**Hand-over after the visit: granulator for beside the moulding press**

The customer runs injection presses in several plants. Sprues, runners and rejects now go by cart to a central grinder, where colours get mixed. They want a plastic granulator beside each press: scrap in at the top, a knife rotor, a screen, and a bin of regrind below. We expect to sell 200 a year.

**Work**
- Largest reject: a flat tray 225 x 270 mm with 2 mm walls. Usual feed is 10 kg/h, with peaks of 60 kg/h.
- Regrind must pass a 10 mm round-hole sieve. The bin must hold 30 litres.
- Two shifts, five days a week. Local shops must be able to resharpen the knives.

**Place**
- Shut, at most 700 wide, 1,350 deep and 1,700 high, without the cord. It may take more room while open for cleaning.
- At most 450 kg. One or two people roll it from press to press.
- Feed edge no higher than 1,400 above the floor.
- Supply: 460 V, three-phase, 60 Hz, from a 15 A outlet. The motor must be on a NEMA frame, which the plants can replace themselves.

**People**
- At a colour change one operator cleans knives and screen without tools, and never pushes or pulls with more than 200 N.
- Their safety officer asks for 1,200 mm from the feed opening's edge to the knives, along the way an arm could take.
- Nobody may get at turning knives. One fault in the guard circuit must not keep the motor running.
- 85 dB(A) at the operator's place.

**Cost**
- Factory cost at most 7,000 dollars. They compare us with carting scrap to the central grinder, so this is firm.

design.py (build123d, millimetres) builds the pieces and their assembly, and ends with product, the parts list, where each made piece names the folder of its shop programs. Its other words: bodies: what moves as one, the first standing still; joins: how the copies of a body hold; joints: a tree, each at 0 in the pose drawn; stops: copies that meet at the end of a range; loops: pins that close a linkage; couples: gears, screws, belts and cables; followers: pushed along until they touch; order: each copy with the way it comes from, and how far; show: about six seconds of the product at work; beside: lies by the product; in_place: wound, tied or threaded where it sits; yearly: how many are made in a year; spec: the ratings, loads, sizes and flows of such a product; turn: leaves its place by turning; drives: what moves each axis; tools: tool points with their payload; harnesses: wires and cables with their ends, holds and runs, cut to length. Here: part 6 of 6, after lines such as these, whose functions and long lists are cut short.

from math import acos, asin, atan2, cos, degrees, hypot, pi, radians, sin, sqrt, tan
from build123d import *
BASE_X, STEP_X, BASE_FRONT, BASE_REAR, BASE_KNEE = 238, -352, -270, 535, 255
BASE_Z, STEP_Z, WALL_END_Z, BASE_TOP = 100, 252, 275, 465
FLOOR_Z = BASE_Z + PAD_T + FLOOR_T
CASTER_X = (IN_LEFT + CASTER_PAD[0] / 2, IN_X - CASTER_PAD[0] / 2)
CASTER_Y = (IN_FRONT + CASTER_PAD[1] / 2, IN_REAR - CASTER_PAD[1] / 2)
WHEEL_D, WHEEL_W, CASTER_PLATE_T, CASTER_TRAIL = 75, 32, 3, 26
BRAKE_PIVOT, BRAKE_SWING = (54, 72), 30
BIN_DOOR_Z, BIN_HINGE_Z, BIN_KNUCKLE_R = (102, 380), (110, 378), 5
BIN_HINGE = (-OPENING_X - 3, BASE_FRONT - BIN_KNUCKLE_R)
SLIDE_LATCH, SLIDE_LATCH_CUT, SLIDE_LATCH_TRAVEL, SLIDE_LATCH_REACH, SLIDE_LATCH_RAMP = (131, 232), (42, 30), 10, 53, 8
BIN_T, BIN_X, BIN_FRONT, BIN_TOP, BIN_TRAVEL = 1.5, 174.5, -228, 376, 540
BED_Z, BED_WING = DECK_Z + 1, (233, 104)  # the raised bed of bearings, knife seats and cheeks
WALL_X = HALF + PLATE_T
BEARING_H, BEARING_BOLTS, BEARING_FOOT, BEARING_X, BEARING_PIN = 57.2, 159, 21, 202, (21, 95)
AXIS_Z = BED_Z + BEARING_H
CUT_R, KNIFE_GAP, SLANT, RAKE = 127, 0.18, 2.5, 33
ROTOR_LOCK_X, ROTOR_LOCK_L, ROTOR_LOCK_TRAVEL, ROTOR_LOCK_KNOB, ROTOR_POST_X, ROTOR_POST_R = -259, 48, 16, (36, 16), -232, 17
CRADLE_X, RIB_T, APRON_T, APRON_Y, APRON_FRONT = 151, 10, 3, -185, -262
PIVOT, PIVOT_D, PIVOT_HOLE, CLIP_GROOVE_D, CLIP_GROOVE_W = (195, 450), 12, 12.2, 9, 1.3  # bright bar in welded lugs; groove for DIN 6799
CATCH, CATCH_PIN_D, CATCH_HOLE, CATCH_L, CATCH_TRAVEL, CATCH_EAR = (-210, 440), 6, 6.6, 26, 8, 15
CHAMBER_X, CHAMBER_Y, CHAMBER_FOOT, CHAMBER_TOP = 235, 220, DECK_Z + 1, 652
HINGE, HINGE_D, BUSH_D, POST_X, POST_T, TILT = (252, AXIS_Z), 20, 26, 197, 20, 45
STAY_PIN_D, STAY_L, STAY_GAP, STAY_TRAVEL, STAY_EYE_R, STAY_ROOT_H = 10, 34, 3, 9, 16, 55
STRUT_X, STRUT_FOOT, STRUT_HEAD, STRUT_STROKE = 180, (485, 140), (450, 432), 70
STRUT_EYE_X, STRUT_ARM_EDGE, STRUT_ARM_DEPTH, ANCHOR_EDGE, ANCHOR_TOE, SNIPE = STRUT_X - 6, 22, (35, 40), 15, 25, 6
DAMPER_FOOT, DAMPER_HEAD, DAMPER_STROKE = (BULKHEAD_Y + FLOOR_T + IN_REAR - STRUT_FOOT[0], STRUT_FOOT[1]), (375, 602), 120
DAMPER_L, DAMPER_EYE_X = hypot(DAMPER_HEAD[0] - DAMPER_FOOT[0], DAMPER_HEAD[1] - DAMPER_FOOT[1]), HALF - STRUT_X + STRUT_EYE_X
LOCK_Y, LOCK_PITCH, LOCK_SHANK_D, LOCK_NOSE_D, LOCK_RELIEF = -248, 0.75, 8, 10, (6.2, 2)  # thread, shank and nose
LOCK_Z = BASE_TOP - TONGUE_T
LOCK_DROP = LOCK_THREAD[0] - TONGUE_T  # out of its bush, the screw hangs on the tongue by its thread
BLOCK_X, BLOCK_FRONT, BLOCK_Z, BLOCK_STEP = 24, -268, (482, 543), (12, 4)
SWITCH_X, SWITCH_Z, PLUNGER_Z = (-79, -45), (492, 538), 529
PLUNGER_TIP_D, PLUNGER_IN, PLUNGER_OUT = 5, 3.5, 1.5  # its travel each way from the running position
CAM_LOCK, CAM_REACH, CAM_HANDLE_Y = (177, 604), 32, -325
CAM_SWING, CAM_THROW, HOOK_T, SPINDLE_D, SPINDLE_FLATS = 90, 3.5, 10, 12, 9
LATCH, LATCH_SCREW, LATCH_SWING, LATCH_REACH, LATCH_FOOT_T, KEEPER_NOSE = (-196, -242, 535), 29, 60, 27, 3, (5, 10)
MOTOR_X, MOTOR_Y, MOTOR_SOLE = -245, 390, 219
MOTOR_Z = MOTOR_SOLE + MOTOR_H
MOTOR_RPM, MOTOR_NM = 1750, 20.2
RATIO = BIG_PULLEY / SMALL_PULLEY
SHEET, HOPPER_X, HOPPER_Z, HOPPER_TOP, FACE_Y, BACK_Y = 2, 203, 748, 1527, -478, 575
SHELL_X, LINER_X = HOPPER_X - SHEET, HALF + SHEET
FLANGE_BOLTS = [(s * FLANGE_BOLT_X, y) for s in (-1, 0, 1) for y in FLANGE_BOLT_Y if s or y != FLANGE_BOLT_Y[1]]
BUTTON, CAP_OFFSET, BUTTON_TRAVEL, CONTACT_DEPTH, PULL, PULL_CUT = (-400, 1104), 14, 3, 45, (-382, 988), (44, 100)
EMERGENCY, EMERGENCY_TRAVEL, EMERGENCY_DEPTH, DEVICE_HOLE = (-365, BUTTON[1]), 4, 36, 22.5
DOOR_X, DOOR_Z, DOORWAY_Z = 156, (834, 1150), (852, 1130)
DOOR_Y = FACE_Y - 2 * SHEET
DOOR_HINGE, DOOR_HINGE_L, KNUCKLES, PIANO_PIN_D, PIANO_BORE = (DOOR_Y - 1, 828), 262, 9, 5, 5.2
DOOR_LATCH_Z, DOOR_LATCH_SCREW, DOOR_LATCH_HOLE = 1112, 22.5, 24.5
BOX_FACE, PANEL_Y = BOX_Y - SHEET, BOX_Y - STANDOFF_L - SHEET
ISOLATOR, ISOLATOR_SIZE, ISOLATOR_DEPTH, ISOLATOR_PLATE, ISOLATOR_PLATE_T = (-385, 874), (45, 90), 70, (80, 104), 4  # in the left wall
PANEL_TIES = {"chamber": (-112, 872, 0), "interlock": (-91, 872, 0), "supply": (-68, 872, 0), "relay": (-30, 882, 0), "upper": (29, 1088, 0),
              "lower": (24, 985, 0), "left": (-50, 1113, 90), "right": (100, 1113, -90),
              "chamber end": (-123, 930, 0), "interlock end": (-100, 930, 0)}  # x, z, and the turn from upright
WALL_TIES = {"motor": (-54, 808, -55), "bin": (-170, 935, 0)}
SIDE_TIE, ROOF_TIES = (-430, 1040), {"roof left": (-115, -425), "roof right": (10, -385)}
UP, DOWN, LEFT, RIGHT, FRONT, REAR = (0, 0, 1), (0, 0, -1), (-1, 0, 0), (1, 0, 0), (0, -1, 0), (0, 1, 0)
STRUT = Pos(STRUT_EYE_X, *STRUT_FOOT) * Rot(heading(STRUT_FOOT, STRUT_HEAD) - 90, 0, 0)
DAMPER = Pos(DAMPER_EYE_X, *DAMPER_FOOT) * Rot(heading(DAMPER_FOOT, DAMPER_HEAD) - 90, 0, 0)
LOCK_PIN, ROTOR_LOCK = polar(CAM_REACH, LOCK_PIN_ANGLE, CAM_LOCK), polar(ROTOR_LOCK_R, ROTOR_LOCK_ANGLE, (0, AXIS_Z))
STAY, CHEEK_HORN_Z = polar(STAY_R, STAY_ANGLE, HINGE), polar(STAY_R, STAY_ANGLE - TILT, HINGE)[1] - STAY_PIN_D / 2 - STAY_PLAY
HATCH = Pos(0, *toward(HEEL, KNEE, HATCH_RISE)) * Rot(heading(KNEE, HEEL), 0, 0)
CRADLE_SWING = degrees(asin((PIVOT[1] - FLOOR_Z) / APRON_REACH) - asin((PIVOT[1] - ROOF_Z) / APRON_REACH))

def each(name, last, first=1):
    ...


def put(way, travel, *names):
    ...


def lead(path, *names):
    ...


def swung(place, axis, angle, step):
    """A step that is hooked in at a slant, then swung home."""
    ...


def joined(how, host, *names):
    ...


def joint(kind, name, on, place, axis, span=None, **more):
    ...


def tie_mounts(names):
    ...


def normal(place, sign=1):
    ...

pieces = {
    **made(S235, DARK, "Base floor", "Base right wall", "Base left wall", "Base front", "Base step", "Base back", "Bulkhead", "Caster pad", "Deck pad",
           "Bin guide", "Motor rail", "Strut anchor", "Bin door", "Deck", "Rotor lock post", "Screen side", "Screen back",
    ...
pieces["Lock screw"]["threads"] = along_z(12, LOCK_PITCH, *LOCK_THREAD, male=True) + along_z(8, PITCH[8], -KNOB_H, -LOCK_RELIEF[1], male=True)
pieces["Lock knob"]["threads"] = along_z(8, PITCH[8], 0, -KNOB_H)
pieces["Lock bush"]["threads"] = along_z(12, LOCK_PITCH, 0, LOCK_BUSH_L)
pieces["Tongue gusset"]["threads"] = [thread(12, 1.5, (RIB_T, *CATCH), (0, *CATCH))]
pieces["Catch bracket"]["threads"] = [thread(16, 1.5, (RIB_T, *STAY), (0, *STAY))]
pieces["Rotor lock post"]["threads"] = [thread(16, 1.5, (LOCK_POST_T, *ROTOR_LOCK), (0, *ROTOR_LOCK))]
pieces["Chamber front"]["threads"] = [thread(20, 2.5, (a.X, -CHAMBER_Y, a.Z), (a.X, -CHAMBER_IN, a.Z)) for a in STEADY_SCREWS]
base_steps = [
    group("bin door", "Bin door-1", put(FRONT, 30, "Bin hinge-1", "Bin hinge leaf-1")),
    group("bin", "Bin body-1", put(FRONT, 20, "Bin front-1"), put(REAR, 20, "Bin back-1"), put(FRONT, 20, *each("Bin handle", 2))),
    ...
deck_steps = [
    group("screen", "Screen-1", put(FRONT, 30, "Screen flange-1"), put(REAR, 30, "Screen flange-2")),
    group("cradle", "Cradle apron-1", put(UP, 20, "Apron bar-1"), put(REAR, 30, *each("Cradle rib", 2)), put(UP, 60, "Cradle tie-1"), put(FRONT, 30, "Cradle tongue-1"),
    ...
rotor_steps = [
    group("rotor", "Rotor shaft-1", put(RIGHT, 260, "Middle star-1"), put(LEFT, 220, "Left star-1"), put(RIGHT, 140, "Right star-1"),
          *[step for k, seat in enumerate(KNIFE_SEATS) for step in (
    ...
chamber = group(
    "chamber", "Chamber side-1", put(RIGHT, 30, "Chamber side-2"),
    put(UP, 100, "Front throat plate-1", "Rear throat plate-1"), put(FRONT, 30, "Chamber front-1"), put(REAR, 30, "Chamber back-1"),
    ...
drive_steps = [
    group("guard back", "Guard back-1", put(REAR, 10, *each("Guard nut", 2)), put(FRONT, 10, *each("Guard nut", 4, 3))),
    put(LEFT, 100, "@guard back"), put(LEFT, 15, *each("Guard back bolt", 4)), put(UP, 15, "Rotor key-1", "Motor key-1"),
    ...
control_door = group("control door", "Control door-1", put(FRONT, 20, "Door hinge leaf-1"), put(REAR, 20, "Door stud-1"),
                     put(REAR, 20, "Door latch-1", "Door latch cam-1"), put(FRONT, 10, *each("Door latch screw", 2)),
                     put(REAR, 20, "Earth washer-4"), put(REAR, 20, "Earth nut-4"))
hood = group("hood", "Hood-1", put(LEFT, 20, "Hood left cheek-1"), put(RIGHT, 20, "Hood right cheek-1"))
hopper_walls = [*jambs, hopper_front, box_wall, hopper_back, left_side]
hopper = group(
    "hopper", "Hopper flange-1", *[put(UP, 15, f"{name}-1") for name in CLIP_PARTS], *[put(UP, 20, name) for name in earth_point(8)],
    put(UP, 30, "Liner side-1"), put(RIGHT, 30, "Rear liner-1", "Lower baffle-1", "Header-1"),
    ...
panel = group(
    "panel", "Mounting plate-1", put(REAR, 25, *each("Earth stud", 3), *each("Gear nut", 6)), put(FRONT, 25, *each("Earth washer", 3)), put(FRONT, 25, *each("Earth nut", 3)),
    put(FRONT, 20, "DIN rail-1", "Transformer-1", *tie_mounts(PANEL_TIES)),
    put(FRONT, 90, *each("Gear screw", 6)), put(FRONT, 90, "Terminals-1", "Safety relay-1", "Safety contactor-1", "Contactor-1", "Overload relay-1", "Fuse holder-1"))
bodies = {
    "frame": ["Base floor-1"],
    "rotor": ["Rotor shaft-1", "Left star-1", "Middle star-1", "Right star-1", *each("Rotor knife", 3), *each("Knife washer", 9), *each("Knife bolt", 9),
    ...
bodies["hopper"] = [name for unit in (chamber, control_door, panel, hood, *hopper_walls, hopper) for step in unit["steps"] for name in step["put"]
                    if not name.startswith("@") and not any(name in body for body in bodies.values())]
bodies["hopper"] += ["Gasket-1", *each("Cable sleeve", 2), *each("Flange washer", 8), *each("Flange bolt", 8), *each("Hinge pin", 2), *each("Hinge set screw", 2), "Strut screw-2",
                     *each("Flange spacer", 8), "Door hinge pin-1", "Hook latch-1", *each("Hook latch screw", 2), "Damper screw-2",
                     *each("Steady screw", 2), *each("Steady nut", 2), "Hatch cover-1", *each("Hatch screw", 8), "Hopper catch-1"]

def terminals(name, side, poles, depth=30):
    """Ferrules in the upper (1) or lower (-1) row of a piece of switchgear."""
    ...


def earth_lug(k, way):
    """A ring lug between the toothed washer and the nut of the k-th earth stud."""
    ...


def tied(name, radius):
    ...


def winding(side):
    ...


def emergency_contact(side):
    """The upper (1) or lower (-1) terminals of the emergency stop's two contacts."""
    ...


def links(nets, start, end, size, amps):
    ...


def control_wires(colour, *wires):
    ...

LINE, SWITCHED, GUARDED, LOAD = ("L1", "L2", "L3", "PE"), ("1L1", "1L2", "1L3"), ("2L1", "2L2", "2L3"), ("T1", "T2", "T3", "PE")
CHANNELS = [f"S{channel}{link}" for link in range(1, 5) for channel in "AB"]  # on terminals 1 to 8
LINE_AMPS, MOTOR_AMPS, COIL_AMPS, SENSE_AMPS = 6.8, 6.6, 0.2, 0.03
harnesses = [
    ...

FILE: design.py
    {"name": "Power links", "after": "Fuse holder-1",
     "ends": {"first": terminals("Safety contactor", 1, (1, 2, 3), 50), "second": terminals("Contactor", 1, (1, 2, 3), 50)},
     "runs": [["first", 64, "second"]],
     "wires": links(GUARDED, "first", "second", 2.5, MOTOR_AMPS)},
    {"name": "Transformer leads", "after": "Fuse holder-1",
     "ends": {"fuses": terminals("Fuse holder", -1, (1, 2, 3), 38), "transformer": winding(1)},
     "runs": [["fuses", 75, "transformer"]],
     "wires": links(("H1", "H2", "X1"), "fuses", "transformer", 1, COIL_AMPS)},
    # The contactor's poles 5 and 6 are A1 and 21; the overload relay's 4 to 7 are 95, the contactor's A2, 96 and the contactor's 22.
    # The safety contactor's poles 4 and 5 are 21 and A1 above, 22 and A2 below. The contact block has stop on pins 1 and 2, start on 3 and 4.
    # Above, the safety relay has S12, S22 and Y1 in its rear row, 24, 14 and Y2 in the middle one, S11 and S21 in front; below, 13 and A1 in the rear row, 23 and A2 in the middle one.
    {"name": "Control loom", "after": "Plate screw-4",
     "ends": {"fuse": terminals("Fuse holder", 1, (3,), 20), "contactor": terminals("Contactor", 1, (6,), 22), "guard": terminals("Safety relay", 1, (4,), 22),
              "relay": terminals("Overload relay", -1, (4, 5)), "transformer": winding(-1), "earth": earth_lug(2, (1, 0, -1)),
              "buttons": {"on": "Contact block-1", "by": "ferrule", "at": (SHELL_X - CONTACT_DEPTH, *BUTTON), "out": LEFT, "row": UP, "pitch": 10}},
     "holds": {"upper": tied("upper", 3), "lower": tied("lower", 2), "left": tied("left", 2.5), "right": tied("right", 3.5)},
     "runs": [["upper", 90, "fuse"], ["upper", 95, "left", 48, "guard"], ["upper", 55, "contactor"],
              {"via": ["upper", 92, (45, PANEL_Y - 12, 1116), "right", 130, "buttons"], "cover": "spiral"},
              ["upper", 115, "lower", 85, "relay"], ["relay", 135, "transformer"], ["transformer", 125, "earth"]],
     "wires": [*control_wires("red", ("C0", "fuse.3", "buttons.1"), ("C1", "buttons.2", "relay.4"), ("Y1", "guard.4", "buttons.3"), ("Y3", "buttons.4", "contactor.6")),
               *control_wires("white", ("X2", "relay.5", "transformer.1")), ["X2>PE", "transformer.1", "earth.1", "0.75 mm2 green"]]},
    {"name": "Relay supply", "after": "Fuse holder-1",
     "ends": {"relay": terminals("Overload relay", -1, (6,), 16), "supply": terminals("Safety relay", -1, (4,), 22),
              "first": terminals("Safety relay", -1, (1,), 22), "second": terminals("Safety relay", -1, (1,), 42)},
     "runs": [["relay", 135, (-38, PANEL_Y - 14, 932), "supply", 28, "first", 33, "second"]],
     "wires": control_wires("red", ("C2", "relay.6", "supply.4"), ("C2", "supply.4", "first.1"), ("C2", "first.1", "second.1"))},
    {"name": "Upper safety links", "after": "Fuse holder-1",
     "ends": {"guard": terminals("Safety relay", 1, (2, 3, 4), 42), "first": terminals("Safety contactor", 1, (4, 5), 32), "second": terminals("Contactor", 1, (5,), 34)},
     "runs": [["guard", 65, "first"], ["guard", 120, "second"]],
     "wires": control_wires("red", ("K1", "guard.3", "first.5"), ("K2", "guard.2", "second.5"), ("Y2", "first.4", "guard.4"))},
    {"name": "Lower safety links", "after": "Fuse holder-1",
     "ends": {"guard": terminals("Safety relay", -1, (4,), 42), "contactor": terminals("Safety contactor", -1, (4, 5), 32), "relay": terminals("Overload relay", -1, (5, 7), 44)},
     "runs": [["guard", 60, "contactor", 145, (-42, PANEL_Y - 50, 930), "relay"]],
     "wires": [*control_wires("red", ("Y4", "relay.7", "contactor.4")), *control_wires("white", ("X2", "guard.4", "contactor.5"), ("X2", "contactor.5", "relay.5"))]},
    {"name": "Emergency stop feed", "after": "Plate screw-4",
     "ends": {"guard": terminals("Safety relay", 1, (1, 2), 68), "emergency": emergency_contact(1)},
     "runs": [["guard", 75, "emergency"]],
     "wires": control_wires("blue", ("S11", "guard.1", "emergency.1"), ("S21", "guard.2", "emergency.2"))},
    {"name": "Emergency stop return", "after": "Plate screw-4",
     "ends": {"emergency": emergency_contact(-1), "terminals": terminals("Terminals", 1, (1, 2), 22)},
     "runs": [["emergency", 70, "terminals"]],
     "wires": control_wires("blue", (CHANNELS[0], "emergency.1", "terminals.1"), (CHANNELS[1], "emergency.2", "terminals.2"))},
    {"name": "Guard return", "after": "Fuse holder-1",
     "ends": {"terminals": terminals("Terminals", 1, (7, 8), 22), "guard": terminals("Safety relay", 1, (1, 2), 22)},
     "runs": [["terminals", 49, "guard"]],
     "wires": control_wires("blue", (CHANNELS[6], "terminals.7", "guard.1"), (CHANNELS[7], "terminals.8", "guard.2"))},
    {"name": "Hinge earth",
     "ends": {"chamber": earth_lug(5, LEFT), "deck": earth_lug(6, LEFT)},
     "runs": [["chamber", 195, (-125, 255, 550), "deck"]],
     "wires": [["PE", "chamber.1", "deck.1", "4 mm2 green flex"]]},
    {"name": "Chamber earth",
     "ends": {"flange": earth_lug(8, LEFT), "chamber": earth_lug(7, LEFT)},
     "runs": [["flange", 105, "chamber"]],
     "wires": [["PE", "flange.1", "chamber.1", "4 mm2 green flex"]]},
    {"name": "Hopper earth", "after": "Plate screw-4",
     "ends": {"panel": earth_lug(3, RIGHT), "wall": earth_lug(9, UP)},
     "runs": [["panel", 76, "wall"]],
     "wires": [["PE", "panel.1", "wall.1", "2.5 mm2 green flex"]]},
    {"name": "Door earth",
     "ends": {"panel": earth_lug(2, (-1, 0, -1)), "door": earth_lug(4, LEFT)},
     "runs": [["panel", 300, (-25, -340, 850), (-10, -420, 860), "door"]],
     "wires": [["PE", "panel.1", "door.1", "2.5 mm2 green flex"]]},
]

UNSCREWED = -360 * LOCK_DROP / LOCK_PITCH
UNLOCKED = {"lock screw.turn": UNSCREWED, "cam lock": CAM_SWING, "hook latch": LATCH_SWING}
BIN_OPEN = {"bin latch": SLIDE_LATCH_TRAVEL, "bin door": 150}

product = {
    "name": "Beside-the-press plastic granulator",
    "yearly": 200,
    "pieces": pieces,
    "bodies": bodies,
    # Welds are MIG fillets and corners; the piano hinges are plug welded, nuts projection welded, studs stud welded.
    # Studs, nuts and standoffs that are pressed into sheet clinch themselves. Dowel holes are reamed through both pieces once these are set.
    # Knife bolts are tightened dry to 115 N m; other screws without a lock washer or second nut go in with medium thread lock.
    "joins": [
        *joined("weld", "Base floor-1", "Base right wall-1", "Base left wall-1", "Base front-1", "Base step-1", "Base back-1", "Bulkhead-1", *each("Bin guide", 2), *each("Strut anchor", 2)),
        *joined("weld", "Base right wall-1", "Base back-1", "Bulkhead-1", "Caster pad-2", "Caster pad-4", "Deck pad-2", "Deck pad-4"),
        *joined("weld", "Base left wall-1", "Base front-1", "Base step-1", "Base back-1", "Bulkhead-1", "Deck pad-1", "Deck pad-3", *each("Wall nut", 4)),
        *joined("weld", "Base step-1", "Base front-1", "Caster pad-1", "Caster pad-3"),
        *joined("weld", "Base back-1", *each("Motor rail", 2), "Strut anchor-1", "Caster pad-3", "Caster pad-4"),
        *joined("weld", "Bulkhead-1", *each("Motor rail", 2), "Strut anchor-2"),
        *[[f"Jack stud-{k}", f"Slide bar-{k}", "glue"] for k in (1, 2)],  # screwed home with anaerobic stud lock, against the machine's shaking
        *joined("weld", "Base front-1", "Bin hinge-1", "Caster pad-1", "Deck pad-1"),
        *joined("weld", "Bin door-1", "Bin hinge leaf-1"),
        *joined("snap", "Bin door-1", "Slide latch-1"),
        *joined("weld", "Bin body-1", "Bin front-1", "Bin back-1"),
        *joined("weld", "Bin front-1", "Bin handle-1"),
        *joined("weld", "Bin back-1", "Bin handle-2"),
        *joined("weld", "Deck-1", "Rotor lock post-1", *each("Screen side", 2), "Screen back-1",
                *each("Hinge post", 2), "Lock post-1", "Latch keeper-1", "Bond stud-2"),
        *[[f"Hinge bush-{k}", f"Hinge post-{k}", "press"] for k in (1, 2)],
        *joined("press", "Lock post-1", "Lock pin-1"),
        *joined("press", "Deck-1", *each("Bearing dowel", 4), *each("Seat dowel", 4)),
        *joined("weld", "Cradle apron-1", *each("Cradle rib", 2), "Apron bar-1", "Cradle tongue-1", *each("Tongue gusset", 2)),
        *joined("weld", "Cradle tongue-1", *each("Tongue gusset", 2)),
        *joined("weld", "Cradle tie-1", *each("Cradle rib", 2)),
        *joined("weld", "Screen-1", *each("Screen flange", 2)),
        *joined("weld", "Rotor shaft-1", "Left star-1", "Middle star-1", "Right star-1"),
        *joined("weld", "Guard back-1", *each("Guard nut", 4)),
        *joined("weld", "Guard cover-1", "Guard top-1"),
        *[join for side in each("Chamber side", 2) for join in joined(
            "weld", side, "Front throat plate-1", "Rear throat plate-1", "Chamber front-1", "Chamber back-1", "Chamber top-1")],
        *joined("weld", "Chamber front-1", "Chamber top-1", *each("Front gusset", 2), *each("Corner gusset", 2), "Lock block-1", "Clip stud-2"),
        *joined("press", "Chamber front-1", *each("Drive rivet", 4)),
        *joined("press", "Lock block-1", "Lock bush-1"),
        *joined("weld", "Chamber top-1", "Front throat plate-1", "Rear throat plate-1", "Rotor lock fin-1"),
        *joined("glue", "Front throat plate-1", "Throat seal-1"),
        *joined("glue", "Rear throat plate-1", "Throat seal-2"),
        *joined("weld", "Chamber back-1", "Chamber top-1", *each("Tail rib", 2), *each("Hinge lug", 2), "Catch bracket-1", "Bond stud-1"),
        *joined("weld", "Tail plate-1", "Chamber top-1", *each("Tail rib", 2)),
        *[[f"Bond stud-{k}", host, "weld"] for k, host in enumerate(("Chamber top-1", "Hopper flange-1", "Box wall-1"), 3)],
        *joined("press", "Lock handle-1", "Handle pin-1"),
        *joined("press", "Lock knob-1", "Knob pin-1"),
        *joined("press", "Hopper flange-1", *each("Cable sleeve", 2)),
        *joined("weld", "Hopper flange-1", *each("Liner side", 2), "Rear liner-1", "Lower baffle-1", "Clip stud-1"),
        *[join for side in each("Liner side", 2) for join in joined(
            "weld", side, "Rear liner-1", "Lower baffle-1", "Upper baffle-1", "Feed tray-1", "Header-1", "Hopper back-1", "Box wall-1")],
        *[join for k, side in ((1, "Hopper left side-1"), (2, "Hopper right side-1")) for join in (
            [f"Hopper rim-{k}", f"Liner side-{k}", "weld"], [f"Lining-{k}", f"Liner side-{k}", "glue"], [f"Pocket pull-{k}", side, "snap"],
            *joined("weld", side, "Hopper front-1", "Hopper back-1", "Box wall-1", f"Hopper rim-{k}"),
            *joined("weld", f"Hopper rim-{k}", *each("Rim nut", 10)[k - 1::2]))],
        *joined("weld", "Hopper front-1", "Lower baffle-1", "Feed tray-1", "Box wall-1", "Door hinge-1", *each("Door jamb", 2), *each("Jamb cap", 4)),
        *joined("weld", "Hopper roof-1", "Hopper back-1", *each("Liner side", 2)),
        *joined("weld", "Hood-1", "Hood left cheek-1", "Hood right cheek-1"),
        *joined("crimp", "Door hinge-1", "Door hinge pin-1"),  # the end knuckles are closed on it once the painted door is hung
        *joined("weld", "Control door-1", "Door hinge leaf-1", "Door stud-1"),
        *joined("glue", "Hopper front-1", "Door seal-1"),
        *[join for k in (1, 2) for join in joined("weld", f"Door jamb-{k}", *each("Jamb cap", 2 * k, 2 * k - 1))],
        *joined("weld", "Feed tray-1", "Lower baffle-1"),
        *joined("glue", "Rear liner-1", "Rear lining-1"),
        *joined("weld", "Hopper back-1", *each("Conduit nut", 2)),
        *joined("press", "Hopper back-1", *each("Hatch nut", 8)),
        *joined("press", "Hopper left side-1", *each("Isolator nut", 4)),
        *[join for k in (1, 2) for join in (*joined("weld", f"Cable tube-{k}", "Liner side-1", "Box wall-1"),
                                            *joined("press", f"Cable tube-{k}", f"Tube bush-{k}", f"Tube bush-{k + 2}"))],
        *joined("press", "Mounting plate-1", *each("Earth stud", 3), *each("Gear nut", 6)),
        *joined("press", "Bulkhead-1", *each("Bin switch stud", 2)),
        *joined("glue", "Mounting plate-1", *tie_mounts(PANEL_TIES)),
        *joined("glue", "Box wall-1", *tie_mounts([*WALL_TIES, *ROOF_TIES])),
        *joined("glue", "Hopper left side-1", *tie_mounts(["side"])),
        *joined("press", "Box wall-1", *each("Standoff", 4)),
        *joined("snap", "DIN rail-1", "Terminals-1", "Safety relay-1", "Safety contactor-1", "Contactor-1", "Fuse holder-1"),
    ],
    "joints": [
        joint("hinge", "rotor", "frame", (0, 0, AXIS_Z), RIGHT),
        joint("hinge", "motor", "frame", (MOTOR_X, MOTOR_Y, MOTOR_Z), RIGHT),
        joint("hinge", "hopper", "frame", (0, *HINGE), LEFT, (0, TILT), after=UNLOCKED, holds_by=["Hopper catch pin-1", "Cheek-2"]),
        joint("slide", "hopper catch", "hopper", (WALL_X + STAY_GAP, *STAY), LEFT, (-STAY_GAP, STAY_TRAVEL)),
        joint("hinge", "strut", "frame", (STRUT_EYE_X, *STRUT_FOOT), RIGHT),
        joint("slide", "strut rod", "strut", (STRUT_EYE_X, *STRUT_FOOT), normal(STRUT)),
        joint("hinge", "damper", "frame", (DAMPER_EYE_X, *DAMPER_FOOT), RIGHT),
        joint("slide", "damper rod", "damper", (DAMPER_EYE_X, *DAMPER_FOOT), normal(DAMPER)),
        joint("turn-slide", "rotor lock", "frame", (ROTOR_LOCK_X, *ROTOR_LOCK), LEFT, {"turn": (0, 90), "slide": (0, ROTOR_LOCK_TRAVEL)}, after={**UNLOCKED, "hopper": TILT},
              holds_by=["Rotor lock pin-1", "Rotor lock-1"]),
        joint("hinge", "cradle", "frame", (0, *PIVOT), RIGHT, (0, CRADLE_SWING), after={**BIN_OPEN, "bin": BIN_TRAVEL, "lock screw.turn": UNSCREWED, "cradle catch": CATCH_TRAVEL},
              holds_by=["Cradle catch pin-1", "Screen side-1"]),
        joint("slide", "cradle catch", "cradle", (-CRADLE_X, *CATCH), RIGHT, (0, CATCH_TRAVEL)),
        joint("turn-slide", "lock screw", "cradle", (0, LOCK_Y, LOCK_Z), UP, {"turn": (UNSCREWED, 0), "slide": (-LOCK_DROP, 0)}),
        joint("slide", "interlock", "hopper", (-BLOCK_X, LOCK_Y, PLUNGER_Z), RIGHT, (-PLUNGER_IN, PLUNGER_OUT)),
        joint("hinge", "cam lock", "hopper", (CAM_LOCK[0], -CHAMBER_Y, CAM_LOCK[1]), FRONT, (0, CAM_SWING), holds_by=["Friction washer-1", "Chamber front-1"]),
        joint("hinge", "hook latch", "hopper", LATCH, LEFT, (0, LATCH_SWING), holds_by=["Hook latch lever-1", "Hook latch-1"]),
        joint("hinge", "bin door", "frame", (*BIN_HINGE, BIN_HINGE_Z[0]), DOWN, (0, 180), after={"bin latch": SLIDE_LATCH_TRAVEL}, holds_by="hand"),
        joint("slide", "bin latch", "bin door", (SLIDE_LATCH[0], BASE_FRONT, SLIDE_LATCH[1]), LEFT, (0, SLIDE_LATCH_TRAVEL)),
        joint("slide", "bin", "frame", (0, 0, FLOOR_Z), FRONT, (0, BIN_TRAVEL), after=BIN_OPEN, comes_out=True),
        joint("hinge", "control door", "hopper", (0, *DOOR_HINGE), RIGHT, (0, 180), after={"door latch": 90}, holds_by="hand"),

        joint("hinge", "door latch", "control door", (0, DOOR_Y, DOOR_LATCH_Z), FRONT, (0, 90), holds_by=["Door latch cam-1", "Door latch-1"]),
        joint("hinge", "isolator", "hopper", (-HOPPER_X, *ISOLATOR), LEFT, (0, 90), holds_by=["Isolator knob-1", "Isolator-1"]),
        joint("slide", "start", "hopper", (HOPPER_X, BUTTON[0], BUTTON[1] + CAP_OFFSET), LEFT, (0, BUTTON_TRAVEL)),
        joint("slide", "stop", "hopper", (HOPPER_X, BUTTON[0], BUTTON[1] - CAP_OFFSET), LEFT, (0, BUTTON_TRAVEL)),
        joint("slide", "emergency stop", "hopper", (-HOPPER_X, *EMERGENCY), RIGHT, (0, EMERGENCY_TRAVEL)),
        *[one for k, x in enumerate(CASTER_X, 1) for one in (
            joint("hinge", f"front wheel {k}", "frame", (x, CASTER_Y[0], WHEEL_D / 2), RIGHT),
            joint("hinge", f"swivel {k}", "frame", (x, CASTER_Y[1], BASE_Z), UP),
            joint("hinge", f"rear wheel {k}", f"swivel {k}", (x, CASTER_Y[1] + CASTER_TRAIL, WHEEL_D / 2), RIGHT),
            joint("hinge", f"brake {k}", f"swivel {k}", (x, CASTER_Y[1] + BRAKE_PIVOT[0], BRAKE_PIVOT[1]), LEFT, (0, BRAKE_SWING), holds_by=[f"Caster brake-{k}", f"Swivel fork-{k}"]))],
    ],
    "stops": [
        {"joint": "hopper", "at": 0, "between": ["Chamber side-1", "Cheek-1"]},
        {"joint": "hopper", "at": TILT, "between": ["Tail rib-1", "Deck-1"]},
        {"joint": "cradle", "at": 0, "between": ["Cradle tongue-1", "Deck-1"]},
        {"joint": "cradle", "at": CRADLE_SWING, "between": ["Cradle apron-1", "Base floor-1"]},
        {"joint": "lock screw.slide", "at": 0, "between": ["Lock knob-1", "Cradle tongue-1"]},
        {"joint": "lock screw.slide", "at": -LOCK_DROP, "between": ["Lock screw-1", "Cradle tongue-1"]},
        {"joint": "bin", "at": 0, "between": ["Bin back-1", "Bulkhead-1"]},
    ],
    "couples": [{"follows": "motor", "drive": "rotor", "between": ["Motor pulley-1", "Rotor pulley-1"], "belt": "Belt-1"},
                # after 55 turns the lock screw is out of its thread, and drops the rest of its way
                {"follows": "lock screw.slide", "drive": "lock screw.turn", "ratio": LOCK_PITCH / 360, "between": ["Lock screw-1", "Lock bush-1"]}],
    "followers": [{"joint": "interlock", "between": ["Interlock plunger-1", "Lock screw-1"], "toward": 1},
                  {"joint": "hopper catch", "between": ["Hopper catch pin-1", "Cheek-2"], "toward": 1}],
    "loops": [{"between": ["strut rod", "hopper"], "at": (STRUT_EYE_X, *STRUT_HEAD), "axis": RIGHT},
              {"between": ["damper rod", "hopper"], "at": (DAMPER_EYE_X, *DAMPER_HEAD), "axis": RIGHT}],
    "drives": [{"joint": "rotor", "by": ["Motor-1", "Motor shaft-1"], "rated": round(0.95 * MOTOR_NM * RATIO), "peak": round(0.95 * 2.5 * MOTOR_NM * RATIO),
                "speed": round(6 * MOTOR_RPM / RATIO), "brake": False}],
    "tools": [{"on": "Rotor knife-1", "at": (0, 0, AXIS_Z + CUT_R), "payload_kg": 1}],  # a piece of scrap
    "harnesses": harnesses,
    "beside": each("Coil tie", 2),
    # Each weldment is finished and painted before anything is screwed to it, and earth nuts go on after their lugs
    # The strut goes on with the hopper slung at its dead centre, where the arm's two bolts draw it up; the belts, with the motor slid forward
    "order": [
        *base_steps, *deck_steps, *rotor_steps,
        chamber, put(UP, 200, "@chamber"), put(REAR, 80, *each("Hinge shim", 2)),
        *[lead([(x, 0, 0), (0, 500, 0)], f"Hinge pin-{k}") for k, x in ((1, 110), (2, -110))], put(REAR, 20, *each("Hinge set screw", 2)),
        put(RIGHT, 80, "Hopper catch-1", "Hopper catch pin-1"),
        lead([(0, 24, 0), (100, 0, 0)], "Lock pin-1"), put(FRONT, 40, *each("Steady screw", 2)), put(FRONT, 20, *each("Steady nut", 2)),
        lead([(0, 0, -15), (0, -60, 0)], "Lock knob-1"), lead([(35, 0, 0), (0, -60, 0)], "Knob pin-1"),
        put(FRONT, 30, "Hook latch-1", "Hook latch lever-1"), put(FRONT, 15, *each("Hook latch screw", 2)),
        put(UP, 20, "Gasket-1"), put(UP, 10, *each("Flange spacer", 8)), control_door, panel, hood, *hopper_walls, hopper, put(UP, 150, "@hopper"),
        *[lead([(0, 0, 27), (x, 0, 0) if x else (300, 0, 0)], f"Flange {name}-{k}") for name in ("washer", "bolt") for k, (x, y) in enumerate(FLANGE_BOLTS, 1)],
        lead([(-30, 0, 0), (0, 0, 100), (0, 300, 0)], "Strut screw-2"), lead([(-35, 0, 0), (0, 400, 0)], "Damper screw-2"),
        lead([(0, 0, 27), (-120, 0, 0)], *each("Cable sleeve", 2)),
        *drive_steps, {"put": each("Coil tie", 2), "in_place": "tied"}, swung((0, FACE_Y + SHEET, DOORWAY_Z[1]), LEFT, 4, lead([(0, -1, -15), (0, -60, 0)], "@control door")),
        put(RIGHT, 270, "Door hinge pin-1"), put(normal(HATCH), 30, "Hatch cover-1"), put(normal(HATCH), 15, *each("Hatch screw", 8)),
    ],
    "show": [
        {"move": {"start": BUTTON_TRAVEL}, "seconds": 0.2}, {"move": {"start": 0}, "seconds": 0.1},
        {"move": {"rotor": 1440}, "seconds": 1.2, "steady": True},
        {"move": {"stop": BUTTON_TRAVEL}, "seconds": 0.2}, {"move": {"stop": 0, "isolator": 90}, "seconds": 0.2},
        {"move": {**UNLOCKED, "bin latch": SLIDE_LATCH_TRAVEL}, "seconds": 0.8},
        {"move": {"hopper": TILT, "bin door": BIN_OPEN["bin door"]}, "seconds": 1.4},
        {"move": {"bin": BIN_TRAVEL, "rotor": 1800}, "seconds": 1.4},
        {"move": {"rotor lock.turn": 90, "rotor lock.slide": ROTOR_LOCK_TRAVEL, "cradle catch": CATCH_TRAVEL}, "seconds": 0.3},
        {"move": {"cradle": CRADLE_SWING}, "seconds": 0.8},
    ],
    "spec": {
        "volts": 460, "watts": 3700, "size": [602, 1210, 1545],  # without the cord
        "grams": 350000,
        "mates": [["Deck-1", "UCP 210 frame", (BEARING_X, 0, BED_Z), UP], ["Rotor shaft-1", "keyed shaft 45"], ["Rotor pulley-1", "QD hub SK"],
                  ["Motor pulley-1", "QD hub SH"], ["Hopper right side-1", "22 hole"]],
        "loads": [{"joint": "rotor", "newton_metres": round(0.95 * 2.5 * MOTOR_NM * RATIO)}, {"joint": "hopper", "newtons": 150},
                  {"on": "Bed knife-1", "newtons": 10000, "way": DOWN}, {"on": "Bed knife-2", "newtons": 10000, "way": UP},
                  {"on": "Screen-1", "newtons": 4500, "way": DOWN}],  # scrap wedged on the screen until the motor stalls
    },
}
